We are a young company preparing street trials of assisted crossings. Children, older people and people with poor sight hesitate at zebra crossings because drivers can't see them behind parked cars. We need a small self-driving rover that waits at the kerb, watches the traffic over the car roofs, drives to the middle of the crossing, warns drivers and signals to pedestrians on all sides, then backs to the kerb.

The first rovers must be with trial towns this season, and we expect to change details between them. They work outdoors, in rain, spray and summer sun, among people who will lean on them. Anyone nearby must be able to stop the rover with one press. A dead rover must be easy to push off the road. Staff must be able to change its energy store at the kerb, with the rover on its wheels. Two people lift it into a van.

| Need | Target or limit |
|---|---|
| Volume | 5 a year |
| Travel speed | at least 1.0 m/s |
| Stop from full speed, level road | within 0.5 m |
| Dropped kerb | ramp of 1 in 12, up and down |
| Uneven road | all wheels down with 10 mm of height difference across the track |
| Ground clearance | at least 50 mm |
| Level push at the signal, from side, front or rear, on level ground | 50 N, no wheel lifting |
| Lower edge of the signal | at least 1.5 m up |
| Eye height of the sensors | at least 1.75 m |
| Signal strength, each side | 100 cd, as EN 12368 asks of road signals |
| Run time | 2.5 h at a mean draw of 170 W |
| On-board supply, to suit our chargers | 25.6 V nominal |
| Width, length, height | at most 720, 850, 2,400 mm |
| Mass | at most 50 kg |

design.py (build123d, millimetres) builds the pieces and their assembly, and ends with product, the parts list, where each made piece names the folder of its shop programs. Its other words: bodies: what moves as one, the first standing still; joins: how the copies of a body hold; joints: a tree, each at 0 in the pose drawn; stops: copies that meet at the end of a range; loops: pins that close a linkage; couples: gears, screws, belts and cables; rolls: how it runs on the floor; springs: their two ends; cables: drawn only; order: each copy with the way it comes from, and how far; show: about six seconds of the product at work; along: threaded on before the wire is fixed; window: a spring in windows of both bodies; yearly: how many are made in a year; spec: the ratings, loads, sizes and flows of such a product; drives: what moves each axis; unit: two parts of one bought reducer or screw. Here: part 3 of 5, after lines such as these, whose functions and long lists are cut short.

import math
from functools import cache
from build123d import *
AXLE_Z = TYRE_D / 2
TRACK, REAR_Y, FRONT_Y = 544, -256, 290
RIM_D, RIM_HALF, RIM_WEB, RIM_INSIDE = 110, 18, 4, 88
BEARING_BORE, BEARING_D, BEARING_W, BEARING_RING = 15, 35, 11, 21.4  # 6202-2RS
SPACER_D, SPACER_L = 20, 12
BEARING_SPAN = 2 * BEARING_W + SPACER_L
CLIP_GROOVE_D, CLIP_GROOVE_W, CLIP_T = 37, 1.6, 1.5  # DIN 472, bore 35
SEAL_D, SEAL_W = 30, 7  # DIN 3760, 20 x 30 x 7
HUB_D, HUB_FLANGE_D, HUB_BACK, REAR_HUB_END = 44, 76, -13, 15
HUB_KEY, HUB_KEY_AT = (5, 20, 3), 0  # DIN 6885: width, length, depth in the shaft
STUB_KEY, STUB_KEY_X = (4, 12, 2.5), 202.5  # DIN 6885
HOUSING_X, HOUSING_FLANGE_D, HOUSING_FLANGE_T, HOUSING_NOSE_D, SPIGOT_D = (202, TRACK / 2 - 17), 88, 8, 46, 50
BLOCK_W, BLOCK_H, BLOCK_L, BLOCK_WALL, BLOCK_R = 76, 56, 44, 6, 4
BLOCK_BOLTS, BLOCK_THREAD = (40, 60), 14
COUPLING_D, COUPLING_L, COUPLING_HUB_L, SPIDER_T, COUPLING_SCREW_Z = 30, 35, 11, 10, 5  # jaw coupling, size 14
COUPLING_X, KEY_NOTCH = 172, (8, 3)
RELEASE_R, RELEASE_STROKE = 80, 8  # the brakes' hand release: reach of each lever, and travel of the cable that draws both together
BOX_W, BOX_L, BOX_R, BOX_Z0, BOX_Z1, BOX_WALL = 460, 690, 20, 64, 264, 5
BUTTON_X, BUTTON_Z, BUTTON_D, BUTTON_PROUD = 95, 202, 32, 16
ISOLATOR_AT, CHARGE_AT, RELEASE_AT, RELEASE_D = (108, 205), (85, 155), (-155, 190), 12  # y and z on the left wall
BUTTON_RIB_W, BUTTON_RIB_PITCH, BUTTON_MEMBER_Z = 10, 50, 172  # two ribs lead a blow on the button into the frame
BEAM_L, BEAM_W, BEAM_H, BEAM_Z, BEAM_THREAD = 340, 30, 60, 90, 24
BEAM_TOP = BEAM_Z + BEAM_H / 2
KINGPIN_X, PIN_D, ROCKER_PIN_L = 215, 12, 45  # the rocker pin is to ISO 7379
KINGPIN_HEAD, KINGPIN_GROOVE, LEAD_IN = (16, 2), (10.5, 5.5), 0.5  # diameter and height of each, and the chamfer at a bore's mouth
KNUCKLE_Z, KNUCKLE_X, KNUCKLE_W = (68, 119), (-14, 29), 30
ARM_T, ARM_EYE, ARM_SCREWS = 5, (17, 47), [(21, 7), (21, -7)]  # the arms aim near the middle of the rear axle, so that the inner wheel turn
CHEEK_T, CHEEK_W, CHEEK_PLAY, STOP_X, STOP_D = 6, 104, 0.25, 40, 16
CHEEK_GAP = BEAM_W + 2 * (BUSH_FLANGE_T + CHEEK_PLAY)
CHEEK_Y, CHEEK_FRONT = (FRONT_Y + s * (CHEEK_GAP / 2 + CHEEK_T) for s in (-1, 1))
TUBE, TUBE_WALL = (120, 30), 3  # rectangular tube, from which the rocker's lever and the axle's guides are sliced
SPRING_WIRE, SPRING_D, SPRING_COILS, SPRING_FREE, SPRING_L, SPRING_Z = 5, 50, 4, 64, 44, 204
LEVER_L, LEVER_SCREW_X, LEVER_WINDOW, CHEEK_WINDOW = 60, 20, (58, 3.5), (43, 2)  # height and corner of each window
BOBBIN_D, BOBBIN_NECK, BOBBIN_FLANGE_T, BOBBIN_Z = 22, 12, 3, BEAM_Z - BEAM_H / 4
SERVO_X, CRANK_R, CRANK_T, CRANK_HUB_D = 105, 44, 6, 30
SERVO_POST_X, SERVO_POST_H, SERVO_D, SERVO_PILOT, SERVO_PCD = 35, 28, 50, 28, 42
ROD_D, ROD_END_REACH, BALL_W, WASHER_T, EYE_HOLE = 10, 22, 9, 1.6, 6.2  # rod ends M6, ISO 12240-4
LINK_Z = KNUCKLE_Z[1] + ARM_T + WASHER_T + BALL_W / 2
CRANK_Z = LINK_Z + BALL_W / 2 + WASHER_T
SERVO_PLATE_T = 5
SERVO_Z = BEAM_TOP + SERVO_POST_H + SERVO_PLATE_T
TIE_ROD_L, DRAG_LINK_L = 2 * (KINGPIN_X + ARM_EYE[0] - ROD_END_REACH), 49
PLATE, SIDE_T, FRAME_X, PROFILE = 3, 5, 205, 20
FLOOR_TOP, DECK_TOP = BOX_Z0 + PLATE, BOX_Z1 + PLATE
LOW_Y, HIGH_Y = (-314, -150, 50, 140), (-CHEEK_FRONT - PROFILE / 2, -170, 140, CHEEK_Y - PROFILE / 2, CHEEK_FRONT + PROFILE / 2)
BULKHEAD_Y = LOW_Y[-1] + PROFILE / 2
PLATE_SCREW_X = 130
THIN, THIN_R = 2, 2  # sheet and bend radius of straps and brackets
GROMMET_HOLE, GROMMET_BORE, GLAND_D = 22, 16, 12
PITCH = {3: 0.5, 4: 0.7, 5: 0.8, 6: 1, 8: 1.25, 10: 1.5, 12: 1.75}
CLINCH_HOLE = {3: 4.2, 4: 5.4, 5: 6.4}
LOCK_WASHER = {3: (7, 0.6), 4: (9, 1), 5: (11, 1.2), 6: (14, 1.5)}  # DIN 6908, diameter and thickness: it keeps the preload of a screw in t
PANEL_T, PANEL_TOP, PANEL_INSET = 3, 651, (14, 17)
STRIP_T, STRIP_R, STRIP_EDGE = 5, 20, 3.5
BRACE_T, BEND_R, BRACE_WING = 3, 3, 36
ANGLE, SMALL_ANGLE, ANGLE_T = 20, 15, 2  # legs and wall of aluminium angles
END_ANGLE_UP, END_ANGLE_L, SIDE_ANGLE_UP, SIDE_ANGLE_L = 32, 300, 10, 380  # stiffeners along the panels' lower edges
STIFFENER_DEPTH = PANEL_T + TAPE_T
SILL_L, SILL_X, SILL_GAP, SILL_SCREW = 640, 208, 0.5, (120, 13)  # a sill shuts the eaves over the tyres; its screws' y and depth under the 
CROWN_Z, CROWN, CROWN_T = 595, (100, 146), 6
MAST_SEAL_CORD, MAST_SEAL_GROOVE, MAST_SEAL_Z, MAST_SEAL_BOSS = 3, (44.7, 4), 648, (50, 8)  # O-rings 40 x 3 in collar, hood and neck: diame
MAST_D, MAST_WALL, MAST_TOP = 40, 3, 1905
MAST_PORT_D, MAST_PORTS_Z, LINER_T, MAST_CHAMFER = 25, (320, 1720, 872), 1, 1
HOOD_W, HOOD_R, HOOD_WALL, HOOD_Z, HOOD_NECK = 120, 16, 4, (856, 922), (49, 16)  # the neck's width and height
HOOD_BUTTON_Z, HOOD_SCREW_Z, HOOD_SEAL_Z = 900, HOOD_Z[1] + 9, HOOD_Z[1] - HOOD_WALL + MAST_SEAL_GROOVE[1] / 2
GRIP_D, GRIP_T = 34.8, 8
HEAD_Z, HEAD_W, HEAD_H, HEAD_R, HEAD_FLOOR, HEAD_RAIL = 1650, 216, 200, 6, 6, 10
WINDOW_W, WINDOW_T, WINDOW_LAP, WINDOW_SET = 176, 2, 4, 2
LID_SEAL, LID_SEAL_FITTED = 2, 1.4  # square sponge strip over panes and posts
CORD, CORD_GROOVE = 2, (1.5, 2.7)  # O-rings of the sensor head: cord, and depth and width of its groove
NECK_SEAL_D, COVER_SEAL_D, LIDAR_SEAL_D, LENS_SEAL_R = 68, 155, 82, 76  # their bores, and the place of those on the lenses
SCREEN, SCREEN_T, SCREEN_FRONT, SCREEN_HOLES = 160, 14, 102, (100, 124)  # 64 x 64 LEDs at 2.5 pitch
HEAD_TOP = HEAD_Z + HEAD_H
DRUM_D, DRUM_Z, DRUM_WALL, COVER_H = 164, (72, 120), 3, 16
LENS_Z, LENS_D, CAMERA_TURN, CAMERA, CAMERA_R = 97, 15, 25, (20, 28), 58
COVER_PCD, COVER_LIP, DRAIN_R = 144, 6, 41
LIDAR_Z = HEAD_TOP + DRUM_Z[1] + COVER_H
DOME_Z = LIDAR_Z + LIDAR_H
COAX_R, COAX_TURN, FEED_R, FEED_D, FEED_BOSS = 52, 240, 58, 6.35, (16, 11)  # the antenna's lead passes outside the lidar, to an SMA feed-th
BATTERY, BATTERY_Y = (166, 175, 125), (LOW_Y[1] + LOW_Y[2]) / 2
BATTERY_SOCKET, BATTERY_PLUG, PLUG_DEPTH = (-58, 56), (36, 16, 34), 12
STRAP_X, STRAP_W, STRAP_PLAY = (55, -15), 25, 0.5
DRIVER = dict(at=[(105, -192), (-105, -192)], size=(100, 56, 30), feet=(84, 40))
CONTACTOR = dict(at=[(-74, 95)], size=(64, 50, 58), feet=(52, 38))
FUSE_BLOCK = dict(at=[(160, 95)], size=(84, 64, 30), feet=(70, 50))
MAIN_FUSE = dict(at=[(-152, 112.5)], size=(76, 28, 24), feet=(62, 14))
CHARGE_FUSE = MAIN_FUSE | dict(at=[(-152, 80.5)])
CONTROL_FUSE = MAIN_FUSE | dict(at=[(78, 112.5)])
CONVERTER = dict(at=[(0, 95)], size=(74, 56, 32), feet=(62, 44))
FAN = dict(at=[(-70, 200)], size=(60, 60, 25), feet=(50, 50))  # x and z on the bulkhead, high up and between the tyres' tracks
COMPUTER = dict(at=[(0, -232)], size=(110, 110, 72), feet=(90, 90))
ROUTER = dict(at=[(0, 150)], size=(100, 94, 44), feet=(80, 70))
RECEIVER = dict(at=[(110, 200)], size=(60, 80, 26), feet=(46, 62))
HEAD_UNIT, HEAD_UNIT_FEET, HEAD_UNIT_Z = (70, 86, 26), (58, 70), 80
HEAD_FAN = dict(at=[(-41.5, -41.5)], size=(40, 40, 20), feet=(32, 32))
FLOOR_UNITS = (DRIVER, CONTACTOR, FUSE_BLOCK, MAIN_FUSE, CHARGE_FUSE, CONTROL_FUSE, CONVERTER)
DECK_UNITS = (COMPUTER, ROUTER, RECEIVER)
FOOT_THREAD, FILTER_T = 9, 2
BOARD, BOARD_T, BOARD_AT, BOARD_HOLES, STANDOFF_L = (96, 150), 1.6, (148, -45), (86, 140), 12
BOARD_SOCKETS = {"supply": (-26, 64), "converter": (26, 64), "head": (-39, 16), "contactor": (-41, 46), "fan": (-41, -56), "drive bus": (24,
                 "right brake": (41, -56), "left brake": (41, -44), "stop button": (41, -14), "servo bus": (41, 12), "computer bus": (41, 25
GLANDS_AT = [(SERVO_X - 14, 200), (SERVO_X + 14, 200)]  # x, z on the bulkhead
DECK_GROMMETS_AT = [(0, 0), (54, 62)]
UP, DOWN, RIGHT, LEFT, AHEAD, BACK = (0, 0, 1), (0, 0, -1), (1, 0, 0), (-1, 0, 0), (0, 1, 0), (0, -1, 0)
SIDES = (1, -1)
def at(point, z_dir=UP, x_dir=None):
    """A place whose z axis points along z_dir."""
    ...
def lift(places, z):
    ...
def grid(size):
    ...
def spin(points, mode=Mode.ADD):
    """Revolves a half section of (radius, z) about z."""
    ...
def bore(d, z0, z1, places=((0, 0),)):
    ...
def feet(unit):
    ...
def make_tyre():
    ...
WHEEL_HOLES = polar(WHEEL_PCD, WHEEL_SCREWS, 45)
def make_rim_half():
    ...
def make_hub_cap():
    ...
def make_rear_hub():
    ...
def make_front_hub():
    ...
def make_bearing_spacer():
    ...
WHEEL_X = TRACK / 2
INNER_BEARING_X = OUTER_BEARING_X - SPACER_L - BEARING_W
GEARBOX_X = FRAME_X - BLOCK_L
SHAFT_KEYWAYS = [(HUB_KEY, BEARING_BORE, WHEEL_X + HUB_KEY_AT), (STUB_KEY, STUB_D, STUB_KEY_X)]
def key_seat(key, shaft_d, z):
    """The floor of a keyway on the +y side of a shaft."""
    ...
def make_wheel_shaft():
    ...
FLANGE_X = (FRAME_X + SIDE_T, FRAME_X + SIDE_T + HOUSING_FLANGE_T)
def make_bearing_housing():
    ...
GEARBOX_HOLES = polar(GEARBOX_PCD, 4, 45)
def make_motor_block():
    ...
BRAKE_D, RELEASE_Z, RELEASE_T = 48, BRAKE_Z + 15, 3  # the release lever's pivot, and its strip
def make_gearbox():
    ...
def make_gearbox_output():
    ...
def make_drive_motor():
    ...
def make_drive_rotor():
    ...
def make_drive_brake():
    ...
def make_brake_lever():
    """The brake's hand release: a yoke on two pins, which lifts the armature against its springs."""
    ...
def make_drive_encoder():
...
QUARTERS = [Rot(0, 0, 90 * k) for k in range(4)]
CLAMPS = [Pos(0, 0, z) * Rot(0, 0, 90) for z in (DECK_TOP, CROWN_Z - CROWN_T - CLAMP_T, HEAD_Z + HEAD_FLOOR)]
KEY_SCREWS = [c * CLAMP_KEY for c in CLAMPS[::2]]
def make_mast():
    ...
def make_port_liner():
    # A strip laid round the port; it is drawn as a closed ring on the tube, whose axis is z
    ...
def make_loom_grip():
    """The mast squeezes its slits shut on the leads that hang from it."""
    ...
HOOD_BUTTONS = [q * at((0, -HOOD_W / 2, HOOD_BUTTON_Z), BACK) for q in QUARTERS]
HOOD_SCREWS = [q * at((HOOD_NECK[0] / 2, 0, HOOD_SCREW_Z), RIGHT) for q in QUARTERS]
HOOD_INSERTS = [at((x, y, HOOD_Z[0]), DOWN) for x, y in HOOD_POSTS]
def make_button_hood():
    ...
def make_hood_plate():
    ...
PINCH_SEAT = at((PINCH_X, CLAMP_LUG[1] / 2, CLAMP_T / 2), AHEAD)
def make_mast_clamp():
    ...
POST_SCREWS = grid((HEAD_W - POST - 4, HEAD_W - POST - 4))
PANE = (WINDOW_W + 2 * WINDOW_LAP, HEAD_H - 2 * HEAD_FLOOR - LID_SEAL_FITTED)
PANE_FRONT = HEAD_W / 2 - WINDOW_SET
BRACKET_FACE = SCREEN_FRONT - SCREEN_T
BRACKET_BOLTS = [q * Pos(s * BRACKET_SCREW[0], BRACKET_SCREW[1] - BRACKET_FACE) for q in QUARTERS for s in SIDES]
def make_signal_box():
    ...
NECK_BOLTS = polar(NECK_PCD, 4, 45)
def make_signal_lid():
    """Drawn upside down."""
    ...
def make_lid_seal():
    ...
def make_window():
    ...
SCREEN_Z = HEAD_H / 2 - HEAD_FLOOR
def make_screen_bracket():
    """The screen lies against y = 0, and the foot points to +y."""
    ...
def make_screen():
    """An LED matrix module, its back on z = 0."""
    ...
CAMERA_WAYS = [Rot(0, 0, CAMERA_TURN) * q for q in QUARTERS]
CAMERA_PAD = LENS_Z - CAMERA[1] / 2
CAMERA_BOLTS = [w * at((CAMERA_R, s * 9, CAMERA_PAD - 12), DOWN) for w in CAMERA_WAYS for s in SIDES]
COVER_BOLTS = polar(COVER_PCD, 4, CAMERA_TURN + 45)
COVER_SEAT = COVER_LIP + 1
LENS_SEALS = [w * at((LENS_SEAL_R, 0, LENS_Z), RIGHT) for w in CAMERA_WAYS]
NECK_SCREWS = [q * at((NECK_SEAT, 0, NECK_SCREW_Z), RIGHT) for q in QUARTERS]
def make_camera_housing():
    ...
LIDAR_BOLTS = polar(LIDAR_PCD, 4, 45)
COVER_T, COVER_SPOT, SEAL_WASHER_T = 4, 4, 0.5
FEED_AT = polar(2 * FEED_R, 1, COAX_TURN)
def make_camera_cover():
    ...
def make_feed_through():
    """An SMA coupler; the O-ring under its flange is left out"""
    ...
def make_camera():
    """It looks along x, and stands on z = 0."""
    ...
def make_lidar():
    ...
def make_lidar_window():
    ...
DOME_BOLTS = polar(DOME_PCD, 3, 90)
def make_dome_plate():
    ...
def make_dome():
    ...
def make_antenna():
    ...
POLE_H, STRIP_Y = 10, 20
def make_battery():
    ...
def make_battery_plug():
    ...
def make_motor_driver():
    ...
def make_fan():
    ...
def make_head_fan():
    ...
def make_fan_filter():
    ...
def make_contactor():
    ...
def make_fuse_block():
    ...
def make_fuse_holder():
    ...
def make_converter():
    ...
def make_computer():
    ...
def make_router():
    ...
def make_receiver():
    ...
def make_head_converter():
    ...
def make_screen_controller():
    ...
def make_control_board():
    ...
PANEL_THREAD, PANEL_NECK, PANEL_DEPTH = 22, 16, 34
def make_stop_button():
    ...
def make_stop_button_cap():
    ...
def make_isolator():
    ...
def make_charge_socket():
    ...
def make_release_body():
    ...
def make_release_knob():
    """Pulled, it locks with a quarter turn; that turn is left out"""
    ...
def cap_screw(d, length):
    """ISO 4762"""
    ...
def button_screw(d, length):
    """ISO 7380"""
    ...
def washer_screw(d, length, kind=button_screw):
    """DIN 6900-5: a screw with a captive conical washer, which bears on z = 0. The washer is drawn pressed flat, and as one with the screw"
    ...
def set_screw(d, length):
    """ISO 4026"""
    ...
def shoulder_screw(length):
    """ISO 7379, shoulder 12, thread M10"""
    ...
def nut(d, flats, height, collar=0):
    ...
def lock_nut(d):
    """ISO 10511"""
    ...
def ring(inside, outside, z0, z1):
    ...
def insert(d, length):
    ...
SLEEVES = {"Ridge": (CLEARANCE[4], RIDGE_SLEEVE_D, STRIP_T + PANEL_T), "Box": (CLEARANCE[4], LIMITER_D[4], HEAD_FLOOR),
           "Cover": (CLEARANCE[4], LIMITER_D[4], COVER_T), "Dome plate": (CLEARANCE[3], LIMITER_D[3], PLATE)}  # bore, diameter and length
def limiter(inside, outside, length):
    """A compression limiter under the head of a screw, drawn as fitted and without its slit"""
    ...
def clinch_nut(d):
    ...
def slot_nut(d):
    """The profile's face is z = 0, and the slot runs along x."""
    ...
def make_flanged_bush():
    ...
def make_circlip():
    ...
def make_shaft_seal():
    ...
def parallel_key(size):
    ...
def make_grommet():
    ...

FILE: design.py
@cache
def make_gland():
    with BuildPart() as gland:
        spin([(0, -8), (GLAND_D / 2, -8), (GLAND_D / 2, 5.5), (8.35, 5.5), (8.35, 16), (7.95, 17.1), (6, 22), (0, 22)])
        with BuildSketch():
            RegularPolygon(7.5, 6, major_radius=False)
        extrude(amount=3.5)
        bore(6.5, -8, 22)
    return gland.part


@cache
def o_ring(inside, cord=CORD):
    with BuildPart() as seal:
        Torus((inside + cord) / 2, cord / 2)
    return seal.part


# ======== Places
def handed(side):
    return Rot(0, 0, 90 - 90 * side)


def flip(v):
    return -v.X, v.Y, v.Z


def round_the_pyramid(places):
    """From the rear right ridge to the rear left, front left and front right ones."""
    rear = places + [at(flip(p.position), flip(Plane(p).z_dir)) for p in places]
    return rear + [handed(-1) * p for p in rear]


OUTWARD = Rot(0, 90, 0)
REAR_AXES = [Pos(0, REAR_Y, AXLE_Z) * handed(s) * OUTWARD for s in SIDES]
KINGPINS = [Pos(s * KINGPIN_X, FRONT_Y, 0) * handed(s) for s in SIDES]
STUBS = [k * Pos(0, 0, AXLE_Z) * OUTWARD for k in KINGPINS]
WHEELS = lift(REAR_AXES, WHEEL_X) + lift(STUBS, SCRUB)
RIMS = [w * Rot(turn, 0, 0) for turn in (180, 0) for w in WHEELS]
GEARBOXES = lift(REAR_AXES, GEARBOX_X)
BEARINGS = lift(REAR_AXES, INNER_BEARING_X) + lift(WHEELS[2:], -BEARING_SPAN / 2)
BEARINGS += lift(BEARINGS, BEARING_W + SPACER_L)
SPACERS = lift(BEARINGS[:4], BEARING_W) + lift(BEARINGS[4:6], BEARING_W)
WHEEL_NUTS = lift(WHEELS[:2], REAR_HUB_END + 2.5) + lift(WHEELS[2:], BEARING_SPAN / 2 + 2)
WHEEL_BOLTS = [w * Pos(x, y, RIM_WEB) for w in WHEELS for x, y in WHEEL_HOLES]
HOUSING_SCREWS = [a * Pos(x, y, FLANGE_X[1]) for a in REAR_AXES for x, y in grid(BLOCK_BOLTS)]
GEARBOX_SCREWS = [g * Pos(x, y, BLOCK_WALL) for g in GEARBOXES for x, y in GEARBOX_HOLES]
COUPLING_HUBS = lift(REAR_AXES, COUPLING_X) + [p * Rot(0, 180, 0) for p in lift(REAR_AXES, COUPLING_X + COUPLING_L)]
COUPLING_SCREWS = [hub * COUPLING_SCREW for hub in COUPLING_HUBS]

MEMBER_SCREWS = [at((s * FLANGE_X[0], y, z), (s, 0, 0)) for s in SIDES for y, z in MEMBERS]
FLOOR_SCREWS = [at((x, y, BOX_Z0), DOWN, RIGHT) for x, y in FLOOR_BOLTS]
DECK_SCREWS = [Pos(x, y, DECK_TOP) for x, y in DECK_BOLTS]
ON_BULKHEAD = [at((x, BULKHEAD_Y + PLATE, z), AHEAD, RIGHT) for x, z in BULKHEAD_BOLTS + GUIDE_NUTS_AT]
BULKHEAD_SCREWS, GUIDE_SCREWS = ON_BULKHEAD[2:4], lift(ON_BULKHEAD[:2] + ON_BULKHEAD[4:], TUBE_WALL)
GUIDE_NUTS = [p * Rot(180, 0, 0) for p in lift(ON_BULKHEAD[4:], -PLATE)]
STRAPS = [at((x, BATTERY_Y, FLOOR_TOP + PROFILE), UP, AHEAD) for x in STRAP_X]
STRAP_SCREWS = [Pos(x, y, FLOOR_TOP + PROFILE + THIN) for x in STRAP_X for y in LOW_Y[1:3]]
BATTERY_STOPS = [Pos(0, BATTERY_Y, FLOOR_TOP + PROFILE) * handed(s) * at((BATTERY_STOP_X, 0, 0), BACK, RIGHT) for s in SIDES]
BATTERY_STOP_SCREWS = [Pos(s * (BATTERY_STOP_X + BATTERY_STOP_HOLE), y, FLOOR_TOP + PROFILE + ANGLE_T) for s in SIDES for y in LOW_Y[1:3]]
PLUG_AT = Pos(BATTERY_SOCKET[0], BATTERY_Y + BATTERY_SOCKET[1], FLOOR_TOP + BATTERY[2] - PLUG_DEPTH)
BRACE_FOOT_BOLTS = [at(p.position, Plane(p).z_dir, RIGHT) for p in round_the_pyramid(BRACE_FOOT_HOLES)]
CHEEK_SCREWS = [at((x, y, z), way, RIGHT) for y, way in ((CHEEK_Y + CHEEK_T, AHEAD), (CHEEK_Y + CHEEK_T + CHEEK_GAP, BACK)) for x, z in CHEEK_BOLTS]

SLOT_NUTS = (lift(FLOOR_SCREWS + DECK_SCREWS, -PLATE) + lift(ON_BULKHEAD[:4], -PLATE) + lift(STRAP_SCREWS, -THIN) + lift(BATTERY_STOP_SCREWS, -ANGLE_T)
             + lift(BRACE_FOOT_BOLTS, -BRACE_T) + lift(CHEEK_SCREWS, -CHEEK_T))
STRUT_SCREWS = [at((x, BULKHEAD_Y, z), BACK) for x, z in STOPS]
STOP_SCREWS = [at((x, CHEEK_FRONT, z), AHEAD) for x, z in STOPS]

BUSHES = [k * at((0, 0, z), way) for k in KINGPINS for z, way in ((KNUCKLE_Z[1] + ARM_T, UP), (KNUCKLE_Z[0], DOWN))] + [at((0, FRONT_Y + s * BEAM_W / 2, BEAM_Z), (0, s, 0)) for s in SIDES]
FORK_SCREWS = [k * p for k in KINGPINS for p in FORK_BOLTS]
KINGPIN_SCREWS = lift([k * KINGPIN_LOCK for k in KINGPINS], KINGPIN_GROOVE[0] / 2 + 8 - BEAM_W / 2)
ARM_BOLTS = [k * Pos(x, y, KNUCKLE_Z[1] + ARM_T) for k in KINGPINS for x, y in ARM_SCREWS]
SERVO_AT = Pos(SERVO_X, FRONT_Y, SERVO_Z)
SERVO_SCREWS = [SERVO_AT * at((x, y, -SERVO_PLATE_T), DOWN) for x, y in SERVO_HOLES]
CRANK_SCREWS = [at((SERVO_X + x, FRONT_Y + y, CRANK_Z), DOWN) for x, y in OUTPUT_HOLES]
POST_BOLTS = [SERVO_AT * Pos(s * SERVO_POST_X, 0, 0) for s in SIDES]
LEVER_SCREWS = [Pos(s * LEVER_SCREW_X, FRONT_Y, BEAM_TOP + TUBE_WALL) for s in SIDES]
BOBBINS = [at((s * PLATE_SCREW_X, FRONT_Y - BEAM_W / 2, BOBBIN_Z), BACK, RIGHT) for s in SIDES]
BEAM_NUTS = lift(POST_BOLTS, BEAM_TOP - SERVO_Z) + lift(LEVER_SCREWS, -TUBE_WALL) + BOBBINS
SPRING_ENDS = [[s * SPRING_L / 2, FRONT_Y, SPRING_Z] for s in (-1, 1)]
BALLS = [Vector(s * (KINGPIN_X + ARM_EYE[0]), FRONT_Y + ARM_EYE[1], LINK_Z) for s in SIDES] + [Vector(KINGPIN_X - ARM_EYE[0], FRONT_Y - ARM_EYE[1], LINK_Z), Vector(SERVO_X, FRONT_Y - CRANK_R, LINK_Z)]
ROD_ENDS = [at(BALLS[k], UP, BALLS[k ^ 1] - BALLS[k]) for k in range(4)]
LINKS = [at((BALLS[k] + BALLS[k + 1]) / 2, BALLS[k] - BALLS[k + 1]) for k in (0, 2)]
LINK_NUTS = [link * Rot(turn, 0, 0) * Pos(0, 0, length / 2) for link, length in zip(LINKS, (TIE_ROD_L, DRAG_LINK_L)) for turn in (0, 180)]
BALL_BOLTS = lift(ROD_ENDS[:3], BALL_W / 2) + lift(ROD_ENDS[3:], BALL_W / 2 + WASHER_T + CRANK_T)
BALL_WASHERS = lift(ROD_ENDS[:3], -BALL_W / 2 - WASHER_T) + lift(ROD_ENDS[3:], BALL_W / 2)
BALL_NUTS = [p * Rot(180, 0, 0) for p in lift(ROD_ENDS[:3], -BALL_W / 2 - WASHER_T - ARM_T) + lift(ROD_ENDS[3:], -BALL_W / 2)]

SHELL_INSERTS = [Pos(x, y, BOX_Z1) for x, y in shell_bosses(True)] + [at((x, y, FLOOR_TOP), DOWN) for x, y in shell_bosses(False)]
SHELL_SCREWS = [p * Pos(0, 0, PLATE + THIN * (p.position.Z > AXLE_Z and abs(p.position.X) > SILL_X)) for p in SHELL_INSERTS]  # the upper ones at the sides also hold the sills
FAN_AT, FILTER_AT = (at((FAN["at"][0][0], y, FAN["at"][0][1]), way, x_dir) for y, way, x_dir in ((BULKHEAD_Y, BACK, RIGHT), (BULKHEAD_Y + PLATE, AHEAD, LEFT)))
FAN_SCREWS = [FILTER_AT * Pos(x, y, FILTER_T) for x, y in grid(FAN["feet"])]
FAN_NUTS = [FAN_AT * Pos(x, y, FAN["size"][2]) for x, y in grid(FAN["feet"])]
FLOOR_UNIT_SCREWS = [at((x, y, BOX_Z0), DOWN) for unit in FLOOR_UNITS for x, y in feet(unit)]
DECK_UNIT_SCREWS = [at((x, y, BOX_Z1), DOWN) for unit in DECK_UNITS for x, y in feet(unit)]
BOARD_Z = BOX_Z0 + STANDOFF_L
BOARD_SCREWS = [Pos(x, y, BOARD_Z + BOARD_T) for x, y in STANDOFFS]
BUTTON_AT = at((BUTTON_X, -BOX_L / 2, BUTTON_Z), BACK)
ISOLATOR, CHARGE_SOCKET, RELEASE = (at((-BOX_W / 2, *place), LEFT, AHEAD) for place in (ISOLATOR_AT, CHARGE_AT, RELEASE_AT))
*PANEL_NUTS, RELEASE_NUT = [p * Rot(180, 0, 0) for p in lift([BUTTON_AT, ISOLATOR, CHARGE_SOCKET, RELEASE], -BOX_WALL)]
PANEL_NUTS += [p * Rot(180, 0, 0) for p in lift(HOOD_BUTTONS, -HOOD_WALL)]
LEVER_PIVOTS, LEVER_TIPS = ([(g * Pos(-r, 0, RELEASE_Z)).position for g in GEARBOXES] for r in (0, RELEASE_R))
GROMMETS = [Pos(x, y, BOX_Z1) for x, y in DECK_GROMMETS_AT]
GLANDS = [at((x, BULKHEAD_Y + PLATE, z), AHEAD, UP) for x, z in GLANDS_AT]
GLAND_NUTS = [p * Rot(180, 0, 0) for p in lift(GLANDS, -PLATE)]

CLAMP_SCREWS = [at((x, y, z), way) for z, way in ((BOX_Z1, DOWN), (CROWN_Z, UP), (HEAD_Z, DOWN)) for x, y in CLAMP_BOLTS]
PINCH_SCREWS = [c * PINCH_SEAT for c in CLAMPS]
CROWN_SCREWS = round_the_pyramid([BRACE_HEAD_HOLE])
BRACE_NUTS = [p * Pos(0, 0, -BRACE_T) * Rot(180, 0, 0) for p in round_the_pyramid(BRACE_NUT_HOLES)]
END_STIFFENERS = [handed(s) * END_FACE.location * at((0, END_ANGLE_UP, -STIFFENER_DEPTH), RIGHT, BACK) for s in SIDES]
SIDE_STIFFENERS = [handed(s) * SIDE_FACE.location * at((0, SIDE_ANGLE_UP, -STIFFENER_DEPTH), RIGHT, DOWN) for s in SIDES]
RIDGE_SCREWS = lift(round_the_pyramid(END_SCREWS), STRIP_T)
PANEL_SCREWS = [angle * p for angle in SIDE_STIFFENERS for p in SIDE_ANGLE_HOLES]
SILL_NUTS = [handed(s) * p for s in SIDES for p in SILL_NUTS_AT]

BRACKETS = [Pos(0, 0, HEAD_Z + HEAD_FLOOR) * q * Pos(0, -BRACKET_FACE) for q in QUARTERS]
SCREENS = [b * at((0, 0, SCREEN_Z), BACK, RIGHT) for b in BRACKETS]
SCREEN_SCREWS = [s * at((x, y, -THIN), DOWN) for s in SCREENS for x, y in grid(SCREEN_HOLES)]
HEAD_UNITS = [b * at((0, THIN, HEAD_UNIT_Z), AHEAD, LEFT) for b in BRACKETS[1::2]]
HEAD_UNIT_SCREWS = [u * at((x, y, -THIN), DOWN) for u in HEAD_UNITS for x, y in grid(HEAD_UNIT_FEET)]
HEAD_FAN_SCREWS = [at((x, y, HEAD_Z), DOWN) for x, y in feet(HEAD_FAN)]
HEAD_FAN_NUTS = [Pos(x, y, HEAD_Z + HEAD_FLOOR + HEAD_FAN["size"][2]) for x, y in feet(HEAD_FAN)]
BRACKET_INSERTS = lift(BRACKET_BOLTS, HEAD_Z + HEAD_FLOOR)
POST_INSERTS = [Pos(x, y, HEAD_TOP - HEAD_RAIL) for x, y in POST_SCREWS]
NECK_INSERTS = [at((x, y, HEAD_TOP), DOWN) for x, y in NECK_BOLTS]
ON_LID = Pos(0, 0, HEAD_TOP)
CAMERAS = [ON_LID * w * Pos(CAMERA_R, 0, CAMERA_PAD) for w in CAMERA_WAYS]
CAMERA_SCREWS, NECK_CROSS_SCREWS = ([ON_LID * p for p in places] for places in (CAMERA_BOLTS, NECK_SCREWS))
COVER_INSERTS = [ON_LID * Pos(x, y, DRUM_Z[1] - COVER_SEAT) for x, y in COVER_BOLTS]
COVER_WASHERS = lift(COVER_INSERTS, COVER_SEAT + COVER_SPOT - 2)
FEED = Pos(*FEED_AT[0], LIDAR_Z)
LIDAR_SCREWS = [at((x, y, LIDAR_Z - COVER_T), DOWN) for x, y in LIDAR_BOLTS]
DOME_PLATE_SCREWS = [Pos(x, y, DOME_Z + PLATE) for x, y in LIDAR_BOLTS]
DOME_INSERTS = [at((x, y, DOME_Z + PLATE), DOWN) for x, y in DOME_BOLTS]


def standing(unit, z):
    return [Pos(x, y, z) for x, y in unit["at"]]


def upright(y):
    """A plate drawn in x and z, its front face at y."""
    return at((0, y, 0), BACK, RIGHT)


if __name__ == "__main__":
    assembly = Compound(children=[
        Pos(0, 0, BOX_Z0) * make_floor(),  # Floor-1
        Pos(0, 0, BOX_Z1) * make_deck(),  # Deck-1
        *[at((x, 0, 0), RIGHT, AHEAD) * make_side_plate() for x in (FRAME_X, -FRAME_X - SIDE_T)],  # Side plate
        *[at((0, y, z), RIGHT, AHEAD) * make_cross_member() for y, z in MEMBERS],  # Cross member
        upright(BULKHEAD_Y + PLATE) * make_bulkhead(),  # Bulkhead-1
        *[at((x, CHEEK_Y - STRUT_L / 2, z), AHEAD, RIGHT) * make_strut() for x, z in STOPS],  # Strut
        *[upright(y) * make_cheek() for y in (CHEEK_Y + CHEEK_T, CHEEK_FRONT)],  # Cheek
        *[at((x, CHEEK_Y + CHEEK_T, z), AHEAD) * make_rocker_stop() for x, z in STOPS],  # Rocker stop
        *[Pos(s * PLATE_SCREW_X, GUIDE_FRONT - TUBE[0] / 2, GUIDE_Z) * make_axle_guide() for s in SIDES],  # Axle guide
        *[p * clinch_nut(5) for p in GUIDE_NUTS],  # Guide nut
        *[p * button_screw(5, 12) for p in GUIDE_SCREWS],  # Guide screw
        at(SPRING_ENDS[0], RIGHT) * make_rocker_spring(),  # Rocker spring-1
        *[p * slot_nut(5) for p in SLOT_NUTS],  # Slot nut
        *[p * button_screw(5, 20) for p in MEMBER_SCREWS],  # Member screw
        *[p * washer_screw(5, 10) for p in FLOOR_SCREWS],  # Floor screw
        *[p * washer_screw(5, 10) for p in DECK_SCREWS],  # Deck screw
        *[p * washer_screw(5, 10) for p in BULKHEAD_SCREWS],  # Bulkhead screw
        *[p * button_screw(5, 12) for p in CHEEK_SCREWS],  # Cheek screw
        *[p * washer_screw(5, 20) for p in STRUT_SCREWS],  # Strut screw
        *[p * cap_screw(5, 60) for p in STOP_SCREWS],  # Stop screw

        *[p * make_motor_block() for p in GEARBOXES],  # Motor block
        *[p * make_gearbox() for p in GEARBOXES],  # Gearbox
        *[p * make_gearbox_output() for p in GEARBOXES],  # Gearbox output
        *[p * make_drive_motor() for p in GEARBOXES],  # Drive motor
        *[p * make_drive_rotor() for p in GEARBOXES],  # Drive rotor
        *[p * make_drive_brake() for p in GEARBOXES],  # Drive brake
        *[p * make_brake_lever() for p in GEARBOXES],  # Brake lever
        *[p * make_drive_encoder() for p in GEARBOXES],  # Drive encoder
        *[p * cap_screw(5, 14) for p in GEARBOX_SCREWS],  # Gearbox screw
        *[p * make_coupling_hub() for p in COUPLING_HUBS],  # Coupling hub
        *[p * make_coupling_spider() for p in COUPLING_HUBS[:2]],  # Coupling spider
        *[p * set_screw(4, 6) for p in COUPLING_SCREWS],  # Coupling screw
        *[p * make_bearing_housing() for p in REAR_AXES],  # Bearing housing
        *[p * cap_screw(6, 25) for p in HOUSING_SCREWS],  # Housing screw
        *[p * make_wheel_shaft() for p in REAR_AXES],  # Wheel shaft
        *[p * key_seat(*SHAFT_KEYWAYS[0]).location * parallel_key(HUB_KEY) for p in REAR_AXES],  # Hub key
        *[p * key_seat(*SHAFT_KEYWAYS[1]).location * parallel_key(STUB_KEY) for p in REAR_AXES],  # Coupling key
        *[p * make_shaft_seal() for p in lift(REAR_AXES, HOUSING_X[1] - SEAL_W)],  # Shaft seal
        *[p * ring(BEARING_BORE, BEARING_RING, 0, BEARING_W) for p in BEARINGS],  # Bearing inner ring
        *[p * ring(BEARING_RING + 0.2, BEARING_D, 0, BEARING_W) for p in BEARINGS],  # Bearing outer ring
        *[p * make_bearing_spacer() for p in SPACERS],  # Bearing spacer
        *[p * make_circlip() for p in lift(BEARINGS[:4], -CLIP_T)],  # Circlip
        *[p * Rot(0, 0, 90) * make_rear_hub() for p in WHEELS[:2]],  # Rear hub
        *[p * make_front_hub() for p in WHEELS[2:]],  # Front hub
        *[p * ring(13, 24, 0, 2.5) for p in lift(WHEELS[:2], REAR_HUB_END)],  # Hub washer
        *[p * ring(13, 20, 0, 2) for p in lift(WHEELS[2:], BEARING_SPAN / 2)],  # Bearing washer
        *[p * lock_nut(12) for p in WHEEL_NUTS],  # Wheel nut
        *[p * make_rim_half() for p in RIMS],  # Rim half
        *[p * make_tyre() for p in WHEELS],  # Tyre
        *[p * cap_screw(6, 16) for p in WHEEL_BOLTS],  # Wheel screw
        *[p * make_hub_cap() for p in lift(WHEELS, RIM_HALF)],  # Hub cap

        at((0, FRONT_Y, BEAM_Z), RIGHT, AHEAD) * make_beam(),  # Beam-1
        at((0, FRONT_Y - BEAM_W / 2, BEAM_Z), AHEAD) * make_pivot_sleeve(),  # Pivot sleeve-1
        *[p * make_flanged_bush() for p in BUSHES],  # Flanged bush
        at((0, CHEEK_FRONT, BEAM_Z), AHEAD) * shoulder_screw(ROCKER_PIN_L),  # Rocker pin-1
        at((0, CHEEK_FRONT - ROCKER_PIN_L, BEAM_Z), BACK) * lock_nut(10),  # Rocker nut-1
        *[p * make_fork() for p in KINGPINS],  # Fork
        *[p * cap_screw(8, 35) for p in FORK_SCREWS],  # Fork screw
        *[p * make_kingpin() for p in KINGPINS],  # Kingpin
        *[p * set_screw(5, 8) for p in KINGPIN_SCREWS],  # Kingpin screw
        at((0, FRONT_Y, BEAM_TOP + TUBE[0] / 2), LEFT, UP) * make_rocker_lever(),  # Rocker lever-1
        *[p * washer_screw(6, 12, cap_screw) for p in LEVER_SCREWS],  # Lever screw
        *[p * make_guide_bobbin() for p in BOBBINS],  # Guide bobbin
        *[p * cap_screw(6, 16) for p in lift(BOBBINS, BOBBIN_L)],  # Bobbin screw
        *[p * make_knuckle() for p in STUBS],  # Knuckle
        KINGPINS[0] * Pos(0, 0, KNUCKLE_Z[1]) * make_right_arm(),  # Right arm-1
        KINGPINS[1] * Pos(0, 0, KNUCKLE_Z[1] + ARM_T) * Rot(180, 0, 0) * make_left_arm(),  # Left arm-1
        *[p * cap_screw(5, 14) for p in ARM_BOLTS],  # Arm screw
        SERVO_AT * Pos(0, 0, -SERVO_PLATE_T) * make_servo_plate(),  # Servo plate-1
        *[p * make_servo_post() for p in lift(POST_BOLTS, BEAM_TOP - SERVO_Z)],  # Servo post
        *[p * slot_nut(6) for p in BEAM_NUTS],  # Beam nut
        *[p * cap_screw(6, 40) for p in POST_BOLTS],  # Post screw
        SERVO_AT * make_servo(),  # Steering servo-1
        SERVO_AT * make_servo_output(),  # Servo output-1
        *[p * button_screw(4, 12) for p in SERVO_SCREWS],  # Servo screw
        at((SERVO_X, FRONT_Y, CRANK_Z), UP, BACK) * make_crank(),  # Crank-1
        *[p * button_screw(4, 12) for p in CRANK_SCREWS],  # Crank screw
        LINKS[0] * make_tie_rod(),  # Tie rod-1
        LINKS[1] * make_drag_link(),  # Drag link-1
        *[p * make_rod_end() for p in ROD_ENDS],  # Rod end
        *[p * make_rod_end_ball() for p in ROD_ENDS],  # Rod end ball
        *[p * nut(6, 10, 3) for p in LINK_NUTS],  # Link nut
        *[p * cap_screw(6, 25) for p in BALL_BOLTS],  # Ball bolt
        *[p * ring(6.4, 12, 0, WASHER_T) for p in BALL_WASHERS],  # Ball washer
        *[p * lock_nut(6) for p in BALL_NUTS],  # Ball nut

        Pos(0, BATTERY_Y, FLOOR_TOP) * make_battery(),  # Battery-1
        PLUG_AT * make_battery_plug(),  # Battery plug-1
        *[p * make_battery_stop() for p in BATTERY_STOPS],  # Battery stop
        *[p * washer_screw(5, 8) for p in BATTERY_STOP_SCREWS],  # Battery stop screw
        *[p * make_battery_strap() for p in STRAPS],  # Battery strap
        *[p * make_strap_pad() for p in STRAPS],  # Strap pad
        *[p * washer_screw(5, 8) for p in STRAP_SCREWS],  # Strap screw
        *[p * make_motor_driver() for p in standing(DRIVER, FLOOR_TOP)],  # Motor driver
        FILTER_AT * make_fan_filter(),  # Fan filter-1
        FAN_AT * make_fan(),  # Fan-1
        *[p * make_contactor() for p in standing(CONTACTOR, FLOOR_TOP)],  # Contactor
        *[p * make_fuse_block() for p in standing(FUSE_BLOCK, FLOOR_TOP)],  # Fuse block
        *[p * make_fuse_holder() for p in standing(MAIN_FUSE, FLOOR_TOP)],  # Main fuse
        *[p * make_fuse_holder() for p in standing(CHARGE_FUSE, FLOOR_TOP)],  # Charge fuse
        *[p * make_fuse_holder() for p in standing(CONTROL_FUSE, FLOOR_TOP)],  # Control fuse
        *[p * make_converter() for p in standing(CONVERTER, FLOOR_TOP)],  # Converter
        *[p * make_computer() for p in standing(COMPUTER, DECK_TOP)],  # Computer
        *[p * make_router() for p in standing(ROUTER, DECK_TOP)],  # Router
        *[p * make_receiver() for p in standing(RECEIVER, DECK_TOP)],  # Position receiver
        *[p * button_screw(4, 35) for p in FAN_SCREWS],  # Fan screw
        *[p * lock_nut(4) for p in FAN_NUTS],  # Fan nut
        *[p * washer_screw(4, 12) for p in FLOOR_UNIT_SCREWS],  # Floor unit screw
        *[p * washer_screw(4, 12) for p in DECK_UNIT_SCREWS],  # Deck unit screw
        Pos(*BOARD_AT, BOARD_Z) * make_control_board(),  # Control board-1
        *[Pos(x, y, BOX_Z0) * ring(3, CLINCH_HOLE[3], 0, STANDOFF_L) for x, y in STANDOFFS],  # Standoff
        *[p * button_screw(3, 8) for p in BOARD_SCREWS],  # Board screw
        *[p * make_stop_button() for p in [BUTTON_AT, *HOOD_BUTTONS]],  # Stop button
        *[p * make_stop_button_cap() for p in [BUTTON_AT, *HOOD_BUTTONS]],  # Stop button cap
        ISOLATOR * make_isolator(),  # Isolator-1
        CHARGE_SOCKET * make_charge_socket(),  # Charge socket-1
        *[p * nut(PANEL_THREAD, 27, 4) for p in PANEL_NUTS],  # Panel nut
        RELEASE * make_release_body(),  # Release body-1
        RELEASE * make_release_knob(),  # Release knob-1
        RELEASE_NUT * nut(RELEASE_D, 18, 6),  # Release nut-1
        *[p * make_grommet() for p in GROMMETS],  # Grommet
        *[p * make_gland() for p in GLANDS],  # Gland
        *[p * nut(GLAND_D, 18, 6) for p in GLAND_NUTS],  # Gland nut

        Pos() * make_rear_right_shell(),  # Rear right shell-1
        Pos() * make_rear_left_shell(),  # Rear left shell-1
        Pos() * make_front_right_shell(),  # Front right shell-1
        Pos() * make_front_left_shell(),  # Front left shell-1
        *[p * insert(4, 8) for p in SHELL_INSERTS],  # Shell insert
        *[p * button_screw(4, 10) for p in SHELL_SCREWS],  # Shell screw
        *[handed(s) * make_brace() for s in SIDES],  # Brace
        *[handed(s) * make_mirrored_brace() for s in SIDES],  # Mirrored brace
        *[p * clinch_nut(4) for p in BRACE_NUTS],  # Brace nut
        *[p * washer_screw(5, 10) for p in BRACE_FOOT_BOLTS],  # Brace screw
        Pos(0, 0, CROWN_Z - CROWN_T) * make_crown_plate(),  # Crown plate-1
        *[at((x, y, CROWN_Z - CROWN_T), DOWN) * clinch_nut(5) for x, y in CROWN_NUTS],  # Crown nut
        *[p * button_screw(5, 12) for p in CROWN_SCREWS],  # Crown screw
        *[handed(s) * END_FACE.offset(-PANEL_T).location * make_end_panel() for s in SIDES],  # End panel
        *[handed(s) * SIDE_FACE.offset(-PANEL_T).location * make_side_panel() for s in SIDES],  # Side panel
        *[p * make_end_tape() for p in END_STIFFENERS],  # End tape
        *[p * make_side_tape() for p in SIDE_STIFFENERS],  # Side tape
        *[p * make_end_stiffener() for p in END_STIFFENERS],  # End stiffener
        *[p * make_side_stiffener() for p in SIDE_STIFFENERS],  # Side stiffener
        *[handed(s) * make_sill() for s in SIDES],  # Sill
        *[p * clinch_nut(4) for p in SILL_NUTS],  # Sill nut
        *[p * washer_screw(4, 8) for p in PANEL_SCREWS],  # Panel screw
        *[handed(s) * STRIP_PLANE.location * make_ridge_strip() for s in SIDES],  # Ridge strip
        *[handed(s) * at(*map(flip, (STRIP_PLANE.origin, STRIP_PLANE.z_dir, STRIP_PLANE.x_dir))) * make_mirrored_ridge_strip() for s in SIDES],  # Mirrored ridge strip
        *[p * limiter(*SLEEVES["Ridge"]) for p in RIDGE_SCREWS],  # Ridge sleeve
        *[p * button_screw(4, 14) for p in RIDGE_SCREWS],  # Ridge screw
        Pos() * make_apex_collar(),  # Apex collar-1
        *[Pos(0, 0, z) * o_ring(MAST_D, MAST_SEAL_CORD) for z in (MAST_SEAL_Z, HEAD_TOP + MAST_SEAL_GROOVE[1] / 2, HOOD_SEAL_Z)],  # Mast seal
        *[p * insert(3, 4) for p in COLLAR_INSERTS],  # Collar insert

        *[p * set_screw(3, 6) for p in lift(COLLAR_SCREWS, 6)],  # Collar screw

        Pos(0, 0, DECK_TOP) * make_mast(),  # Mast-1
        *[Pos(0, 0, z) * make_port_liner() for z in MAST_PORTS_Z],  # Port liner
        Pos(0, 0, MAST_TOP - GRIP_T) * make_loom_grip(),  # Loom grip-1
        Pos() * make_button_hood(),  # Button hood-1
        Pos(0, 0, HOOD_Z[0] - PLATE) * make_hood_plate(),  # Hood plate-1
        *[p * insert(3, 5) for p in HOOD_INSERTS],  # Hood insert
        *[p * button_screw(3, 8) for p in HOOD_SCREWS],  # Hood screw
        *[p * button_screw(3, 8) for p in lift(HOOD_INSERTS, PLATE)],  # Hood plate screw
        *[p * make_mast_clamp() for p in CLAMPS],  # Mast clamp
        *[p * washer_screw(4, 16) for p in CLAMP_SCREWS],  # Clamp screw
        *[p * cap_screw(5, 25) for p in PINCH_SCREWS],  # Pinch screw
        *[p * button_screw(4, 12) for p in KEY_SCREWS],  # Key screw
        Pos(0, 0, HEAD_Z) * make_signal_box(),  # Signal box-1
        *[p * limiter(*SLEEVES["Box"]) for p in CLAMP_SCREWS[-len(CLAMP_BOLTS):]],  # Box sleeve
        ON_LID * Rot(180, 0, 0) * make_signal_lid(),  # Signal lid-1
        Pos(0, 0, HEAD_TOP - HEAD_FLOOR - LID_SEAL) * make_lid_seal(),  # Lid seal-1
        *[q * at((0, WINDOW_T - PANE_FRONT, HEAD_Z + HEAD_FLOOR + PANE[1] / 2), BACK, RIGHT) * make_window() for q in QUARTERS],  # Window
        *[p * make_screen_bracket() for p in BRACKETS],  # Screen bracket
        *[p * make_screen() for p in SCREENS],  # LED screen
        *[p * button_screw(3, 8) for p in SCREEN_SCREWS],  # Screen screw
        HEAD_UNITS[0] * make_head_converter(),  # Head converter-1
        HEAD_UNITS[1] * make_screen_controller(),  # Screen controller-1
        *[p * washer_screw(3, 10) for p in HEAD_UNIT_SCREWS],  # Head unit screw
        *[p * make_head_fan() for p in standing(HEAD_FAN, HEAD_Z + HEAD_FLOOR)],  # Head fan
        *[p * button_screw(3, 30) for p in HEAD_FAN_SCREWS],  # Head fan screw
        *[p * lock_nut(3) for p in HEAD_FAN_NUTS],  # Head fan nut
        *[p * insert(3, 4) for p in BRACKET_INSERTS],  # Bracket insert
        *[p * button_screw(3, 6) for p in lift(BRACKET_INSERTS, THIN)],  # Bracket screw
        *[p * insert(4, 8) for p in POST_INSERTS],  # Post insert
        *[p * button_screw(4, 16) for p in lift(POST_INSERTS, HEAD_RAIL)],  # Lid screw
        ON_LID * make_camera_housing(),  # Camera housing-1
        Pos(0, 0, HEAD_TOP + CORD_GROOVE[0] - CORD / 2) * o_ring(NECK_SEAL_D),  # Neck seal-1
        *[ON_LID * p * o_ring(LENS_D) for p in LENS_SEALS],  # Lens seal
        *[p * insert(4, 8) for p in NECK_INSERTS],  # Neck insert
        *[p * button_screw(4, 12) for p in lift(NECK_INSERTS, HEAD_FLOOR)],  # Neck screw
        *[p * button_screw(3, 16) for p in NECK_CROSS_SCREWS],  # Neck cross screw
        *[p * make_camera() for p in CAMERAS],  # Camera
        *[p * cap_screw(3, 16) for p in CAMERA_SCREWS],  # Camera screw
        ON_LID * Pos(0, 0, DRUM_Z[1]) * make_camera_cover(),  # Camera cover-1
        *[p * insert(3, 5) for p in COVER_INSERTS],  # Cover insert
        ON_LID * Pos(0, 0, DRUM_Z[1] - COVER_LIP / 2) * o_ring(COVER_SEAL_D),  # Cover seal-1
        *[p * ring(3.2, 7, 0, SEAL_WASHER_T) for p in COVER_WASHERS],  # Cover washer
        *[p * button_screw(3, 14) for p in lift(COVER_WASHERS, SEAL_WASHER_T)],  # Cover screw
        FEED * make_feed_through(),  # Feed-through-1
        FEED * at((0, 0, -FEED_BOSS[1]), DOWN) * nut(FEED_D, 8, 2),  # Feed-through nut-1
        Pos(0, 0, LIDAR_Z - CORD_GROOVE[0] + CORD / 2) * o_ring(LIDAR_SEAL_D),  # Lidar seal-1
        Pos(0, 0, LIDAR_Z) * make_lidar(),  # Lidar-1
        Pos(0, 0, LIDAR_Z) * make_lidar_window(),  # Lidar window-1
        *[p * limiter(*SLEEVES["Cover"]) for p in LIDAR_SCREWS],  # Cover sleeve
        *[p * washer_screw(4, 12) for p in LIDAR_SCREWS],  # Lidar screw
        Pos(0, 0, DOME_Z) * make_dome_plate(),  # Dome plate-1
        *[p * limiter(*SLEEVES["Dome plate"]) for p in DOME_PLATE_SCREWS],  # Dome plate sleeve
        *[p * washer_screw(3, 10) for p in DOME_PLATE_SCREWS],  # Dome plate screw
        Pos(0, 0, DOME_Z + PLATE) * make_antenna(),  # Antenna-1
        Pos(0, 0, DOME_Z) * make_dome(),  # Dome-1
        *[p * insert(3, 5) for p in DOME_INSERTS],  # Dome insert
        *[p * button_screw(3, 8) for p in lift(DOME_INSERTS, PLATE)],  # Dome screw
    ])


# ======== The product
def n(name, *numbers):
    return [f"{name}-{k}" for k in numbers]


def upto(name, last, first=1):
    return n(name, *range(first, last + 1))


def put(names, way=UP, travel=60):
    return [{"put": [names] if isinstance(names, str) else names, "from": [round(v, 4) for v in way], "travel": travel}]


def fit(name, places, travel=30, *numbers):
    """Each copy comes in along its own axis."""
    ways = {}
    for k in numbers or range(1, len(places) + 1):
        ways.setdefault(tuple(round(v, 4) + 0 for v in Plane(places[k - 1]).z_dir), []).append(f"{name}-{k}")
    return [step for way, names in ways.items() for step in put(names, way, travel)]


def group(name, first, *steps):
    return [{"group": name, "steps": [{"put": [first] if isinstance(first, str) else first}, *sum(steps, [])]}]


def two(k):
    return 2 * k - 1, 2 * k


def four(k):
    return range(4 * k - 3, 4 * k + 1)


def bearing(k):
    return [f"Bearing inner ring-{k}", f"Bearing outer ring-{k}"]


def made(name, material, finish, **more):
    return {name: dict(folder=name.lower().replace(" ", "_"), material=material, finish=finish, **more)}


def bought(name, what, finish, grams, material, *threads, **more):
    return {name: dict(bought=what, finish=finish, grams=grams, material=material, **({"threads": sum(threads, [])} if threads else {}), **more)}


def standard(what, *names):
    return {name: {"bought": what, **({"finish": FASTENER_FINISH[name]} if name in FASTENER_FINISH else {})} for name in names}


def with_washer(d, length, grams, *names, head="button head"):
    what, shank = f"{head} screw M{d} x {length} with captive conical spring lock washer, DIN 6900-5", thread(d, 0, LOCK_WASHER[d][1] - length, male=True)
    return {name: bought(name, what, FASTENER_FINISH.get(name, "blackened steel"), grams, FASTENER_FINISH.get(name, "steel"), shank)[name] for name in names}


def sleeve(name, grams):
    return bought(f"{name} sleeve", "split compression limiter {} x {} x {}, stainless".format(*SLEEVES[name]), "stainless steel", grams, "stainless steel")


def thread(d, z0, z1, places=((0, 0),), male=False, pitch=None):
    return [{"male": male, "d": d, "pitch": pitch or PITCH[d], "from": [x, y, z0], "to": [x, y, z1]} for x, y in places]


def foot_threads(unit):
    return thread(4, 0, FOOT_THREAD, grid(unit["feet"]))


def members_nuts(y):
    """The numbers of the slot nuts in the upper cross member at y."""
    return [k for k, p in enumerate(SLOT_NUTS, 1) if abs(p.position.Y - y) < PROFILE and p.position.Z > BUTTON_MEMBER_Z]


def wheel_steps(k):
    out = (SIDES[(k - 1) % 2], 0, 0)
    return put(f"Rim half-{k}", out) + put(f"Tyre-{k}", out, 90) + put(f"Rim half-{k + 4}", out) + fit("Wheel screw", WHEEL_BOLTS, 40, *four(k)) + put(f"Hub cap-{k}", out)


def rear_drive_steps(k):
    out, back = (SIDES[k - 1], 0, 0), (-SIDES[k - 1], 0, 0)
    return (group(f"gearmotor {k}", [f"{part}-{k}" for part in GEARMOTOR_PARTS], put(f"Coupling hub-{k}", out), fit("Coupling screw", COUPLING_SCREWS, 25, k),
                  put(f"Motor block-{k}", out), fit("Gearbox screw", GEARBOX_SCREWS, 50, *four(k)), put(f"Coupling spider-{k}", out))
            + group(f"wheel bearing {k}", f"Wheel shaft-{k}", put(f"Coupling key-{k}", (0, out[0], 0), 20), put(bearing(k), out, 110), put(f"Bearing spacer-{k}", out, 100), put(bearing(k + 4), out, 90),
                    put(f"Bearing housing-{k}", out, 120), put(f"Circlip-{k}", back), put(f"Bearing spacer-{k + 4}", out, 70), put(f"Shaft seal-{k}", out, 70), put(f"Hub key-{k}", (0, out[0], 0), 20),
                    put(f"Coupling hub-{k + 2}", back), fit("Coupling screw", COUPLING_SCREWS, 25, k + 2))
            + put(f"@gearmotor {k}", UP, 220) + put(f"@wheel bearing {k}", out) + fit("Housing screw", HOUSING_SCREWS, 40, *four(k)))


def knuckle_group(k):
    return group(f"knuckle {k}", f"Knuckle-{k}", put(("Right arm-1", "Left arm-1")[k - 1]), put(f"Flanged bush-{2 * k - 1}"), put(f"Flanged bush-{2 * k}", DOWN), put(n("Arm screw", 2 * k - 1, 2 * k)))


def front_hub_group(k):
    back = (-SIDES[k - 1], 0, 0)
    return group(f"front hub {k}", f"Front hub-{k}", put(bearing(k + 6), back), put(f"Bearing spacer-{k + 2}", back), put(bearing(k + 2), back), put(f"Circlip-{k + 2}", back))


def link_group(name, k):
    groups = [group(f"rod end {j}", [f"Rod end-{j}", f"Rod end ball-{j}"], put(f"Link nut-{j}", Plane(ROD_ENDS[j - 1]).x_dir, 30)) for j in (2 * k - 1, 2 * k)]
    return sum(groups, []) + group(name.lower(), f"{name}-1", *[put(f"@rod end {j}", -Plane(ROD_ENDS[j - 1]).x_dir, 30) for j in (2 * k - 1, 2 * k)])


def shell_steps(name, sx, sy):
    mine = [k for k, p in enumerate(SHELL_INSERTS, 1) if p.position.X * sx > 0 and p.position.Y * sy > 0]
    units = {(1, -1): put(["Stop button-1", "Stop button cap-1"], BACK) + put("Panel nut-1", AHEAD),
             (-1, -1): put(["Release body-1", "Release knob-1"], LEFT) + put("Release nut-1", RIGHT),
             (-1, 1): put(["Isolator-1", "Charge socket-1"], LEFT) + put(n("Panel nut", 2, 3), RIGHT)}.get((sx, sy), [])
    way_out = [[35 * sx, 0, 0], [0, 8 * sy, 0], [50 * sx, 0, 0], [0, 52 * sy, 0], [240 * sx, 0, 0]]
    return group(name.lower(), f"{name}-1", fit("Shell insert", SHELL_INSERTS, 15, *mine), units) + [{"put": ["@" + name.lower()], "path": way_out}]


def panel_steps(name, face, slide=0):
    steps = []
    for k, s in enumerate(SIDES, 1):
        plane, panel = Plane(handed(s) * face.location), f"{name.lower()} panel {k}"
        way_out = [{"put": ["@" + panel], "path": [list(plane.y_dir * -slide), list(plane.z_dir * 80)]}] if slide else put("@" + panel, plane.z_dir, 40)
        steps += group(panel, f"{name} panel-{k}", put(f"{name} tape-{k}", -plane.z_dir, 30), put(f"{name} stiffener-{k}", -plane.z_dir, 30)) + way_out
    return steps


def screen_group(k):
    inward = Plane(BRACKETS[k - 1]).y_dir
    unit = {2: "Head converter-1", 4: "Screen controller-1"}.get(k)
    extra = [put(unit, inward), fit("Head unit screw", HEAD_UNIT_SCREWS, 20, *four(k // 2))] if unit else []
    return group(f"screen {k}", f"Screen bracket-{k}", *extra, put(f"LED screen-{k}", -inward), fit("Screen screw", SCREEN_SCREWS, 20, *four(k)))


def wheel_body(k):
    return [f"Tyre-{k}", f"Hub cap-{k}", *n("Rim half", k, k + 4), *n("Wheel screw", *four(k))]


def rear_wheel_body(k):
    return wheel_body(k) + [f"{name}-{k}" for name in ("Rear hub", "Hub washer", "Wheel nut", "Wheel shaft", "Hub key", "Coupling key", "Coupling spider", "Gearbox output")] + [
        *n("Coupling hub", k, k + 2), *n("Coupling screw", k, k + 2), *n("Bearing inner ring", k, k + 4), *n("Bearing spacer", k, k + 4)]


def knuckle_body(k, arm, balls):
    return [f"Knuckle-{k}", arm, f"Wheel nut-{k + 2}", f"Bearing washer-{k}", f"Bearing spacer-{k + 2}", *n("Bearing inner ring", k + 2, k + 6), *n("Flanged bush", 2 * k - 1, 2 * k), *n("Arm screw", 2 * k - 1, 2 * k)] + ball_pins(*balls)


def ball_pins(*numbers):
    return [f"{name}-{k}" for k in numbers for name in ("Rod end ball", "Ball bolt", "Ball washer", "Ball nut")]


def hinge(name, on, moves, point, axis, **more):
    return dict(name=name, type="hinge", on=on, moves=moves, at=list(point), axis=list(axis), **more)


ALUMINIUM, SHEET, PROFILE_ALLOY, STEEL = "aluminium 6061-T6", "aluminium 5052-H32", "aluminium 6063-T6", "stainless steel 304"
WHITE, BLACK, BLACK_PAINT, BLACK_ANODISED, DARK = "#f3f3f0 plastic", "#202228 plastic", "#17181b paint", "#17181b anodised aluminium", "#2a2c30 paint"
GEARMOTOR = "planetary gearbox 25:1 on a brushless motor 24 V 100 W 3000 rpm, with 0.3 N m holding brake, its hand release with microswitch, and encoder"
GEARMOTOR_PARTS = ("Gearbox", "Gearbox output", "Drive motor", "Drive rotor", "Drive brake", "Brake lever", "Drive encoder")
SERVO = "geared servo actuator 24 V 30 W, 100:1, 20 N m slip clutch, absolute output encoder, CAN"
PULL_KNOB = "pull knob M12 with turn lock, stroke 8, and its Bowden cable"
ROD_END, STOP_BUTTON, LIDAR = "stainless rod end M6 male, PTFE lined, ISO 12240-4", "emergency stop button 22 mm, latching, 2 NC, 24 V 3 A", "360 degree 16-beam lidar, PoE 9 W"
HANDS = ("right", "left")
FASTENER_FINISH = {**dict.fromkeys(("Ridge screw", "Lid screw", "Neck cross screw", "Cover screw", "Dome screw", "Head fan screw", "Panel screw", "Hood screw", "Hood plate screw"), "stainless steel"),  # on the white and yellow covers
                   **dict.fromkeys(("Ball nut", "Ball washer", "Link nut", "Rocker nut"), "blackened steel")}  # on the black front axle
PANEL_THREADS = thread(PANEL_THREAD, 0, -PANEL_NECK, male=True, pitch=1)
LATE_NUTS = members_nuts(HIGH_Y[1]) + members_nuts(HIGH_Y[4])
MEMBER_COUNT, FIRST_MEMBERS = len(MEMBERS), (1, 2, 3, 4, 5, 7, 8, 10)
FLOOR_POSTS = upto("Standoff", len(STANDOFFS))
SHELLS = (("Rear right shell", 1, -1), ("Rear left shell", -1, -1), ("Front right shell", 1, 1), ("Front left shell", -1, 1))
RIDGES = ("Brace-1", "Mirrored brace-1", "Brace-2", "Mirrored brace-2")
STRIPS = [brace.replace("Brace", "Ridge strip").replace("brace", "ridge strip") for brace in RIDGES]
RIDGE_WAYS = [Plane(p).z_dir for p in round_the_pyramid([at((0, 0, 0), RIDGE_OUT)])]

RED, GREY, BLUE = "#b3201b rubber", "#8b8e92 rubber", "#2c5aa0 rubber"


def cable(d, *corners, finish="black rubber", bend=None, first="chassis", last="chassis"):
    """A cable along a line of corners, each rounded to the bend given, or to four diameters, where there is room."""
    p = [Vector(c) for c in corners]
    ways = [(b - a).normalized() for a, b in zip(p, p[1:])]
    points = [(p[0], ways[0])]
    for k in range(1, len(p) - 1):
        room = [(p[k] - p[j]).length * (0.92 if j in (0, len(p) - 1) else 0.48) for j in (k - 1, k + 1)]
        cut = min((bend or 4 * d) * math.tan(math.radians(ways[k - 1].get_angle(ways[k]) / 2)), *room)
        points += [(p[k] - ways[k - 1] * cut, ways[k - 1]), (p[k] + ways[k] * cut, ways[k])]
    points.append((p[-1], ways[-1]))
    bodies = [first] + ["chassis"] * (len(points) - 2) + [last]
    bodies[-2] = last if len(points) > 2 else first
    return {"d": d, "finish": finish, "through": [[body, [round(v, 2) for v in point], [round(v, 4) for v in way]] for body, (point, way) in zip(bodies, points)]}


def level(z, *places):
    return [(x, y, z) for x, y, *_ in places]


def hop(d, start, end, z, *via, **more):
    """Up from one terminal, across at height z, and down onto the other."""
    return cable(d, start, *level(z, start, *via, end), end, **more)


def terminal(unit, x, y, k=0, z=POLE_H):
    return unit["at"][k][0] + x, unit["at"][k][1] + y, FLOOR_TOP + unit["size"][2] + z


def socket(name, x=0):
    height = 10 if name in ("supply", "converter", "head") else 7
    return BOARD_AT[0] + BOARD_SOCKETS[name][0] + x, BOARD_AT[1] + BOARD_SOCKETS[name][1], BOARD_Z + BOARD_T + height
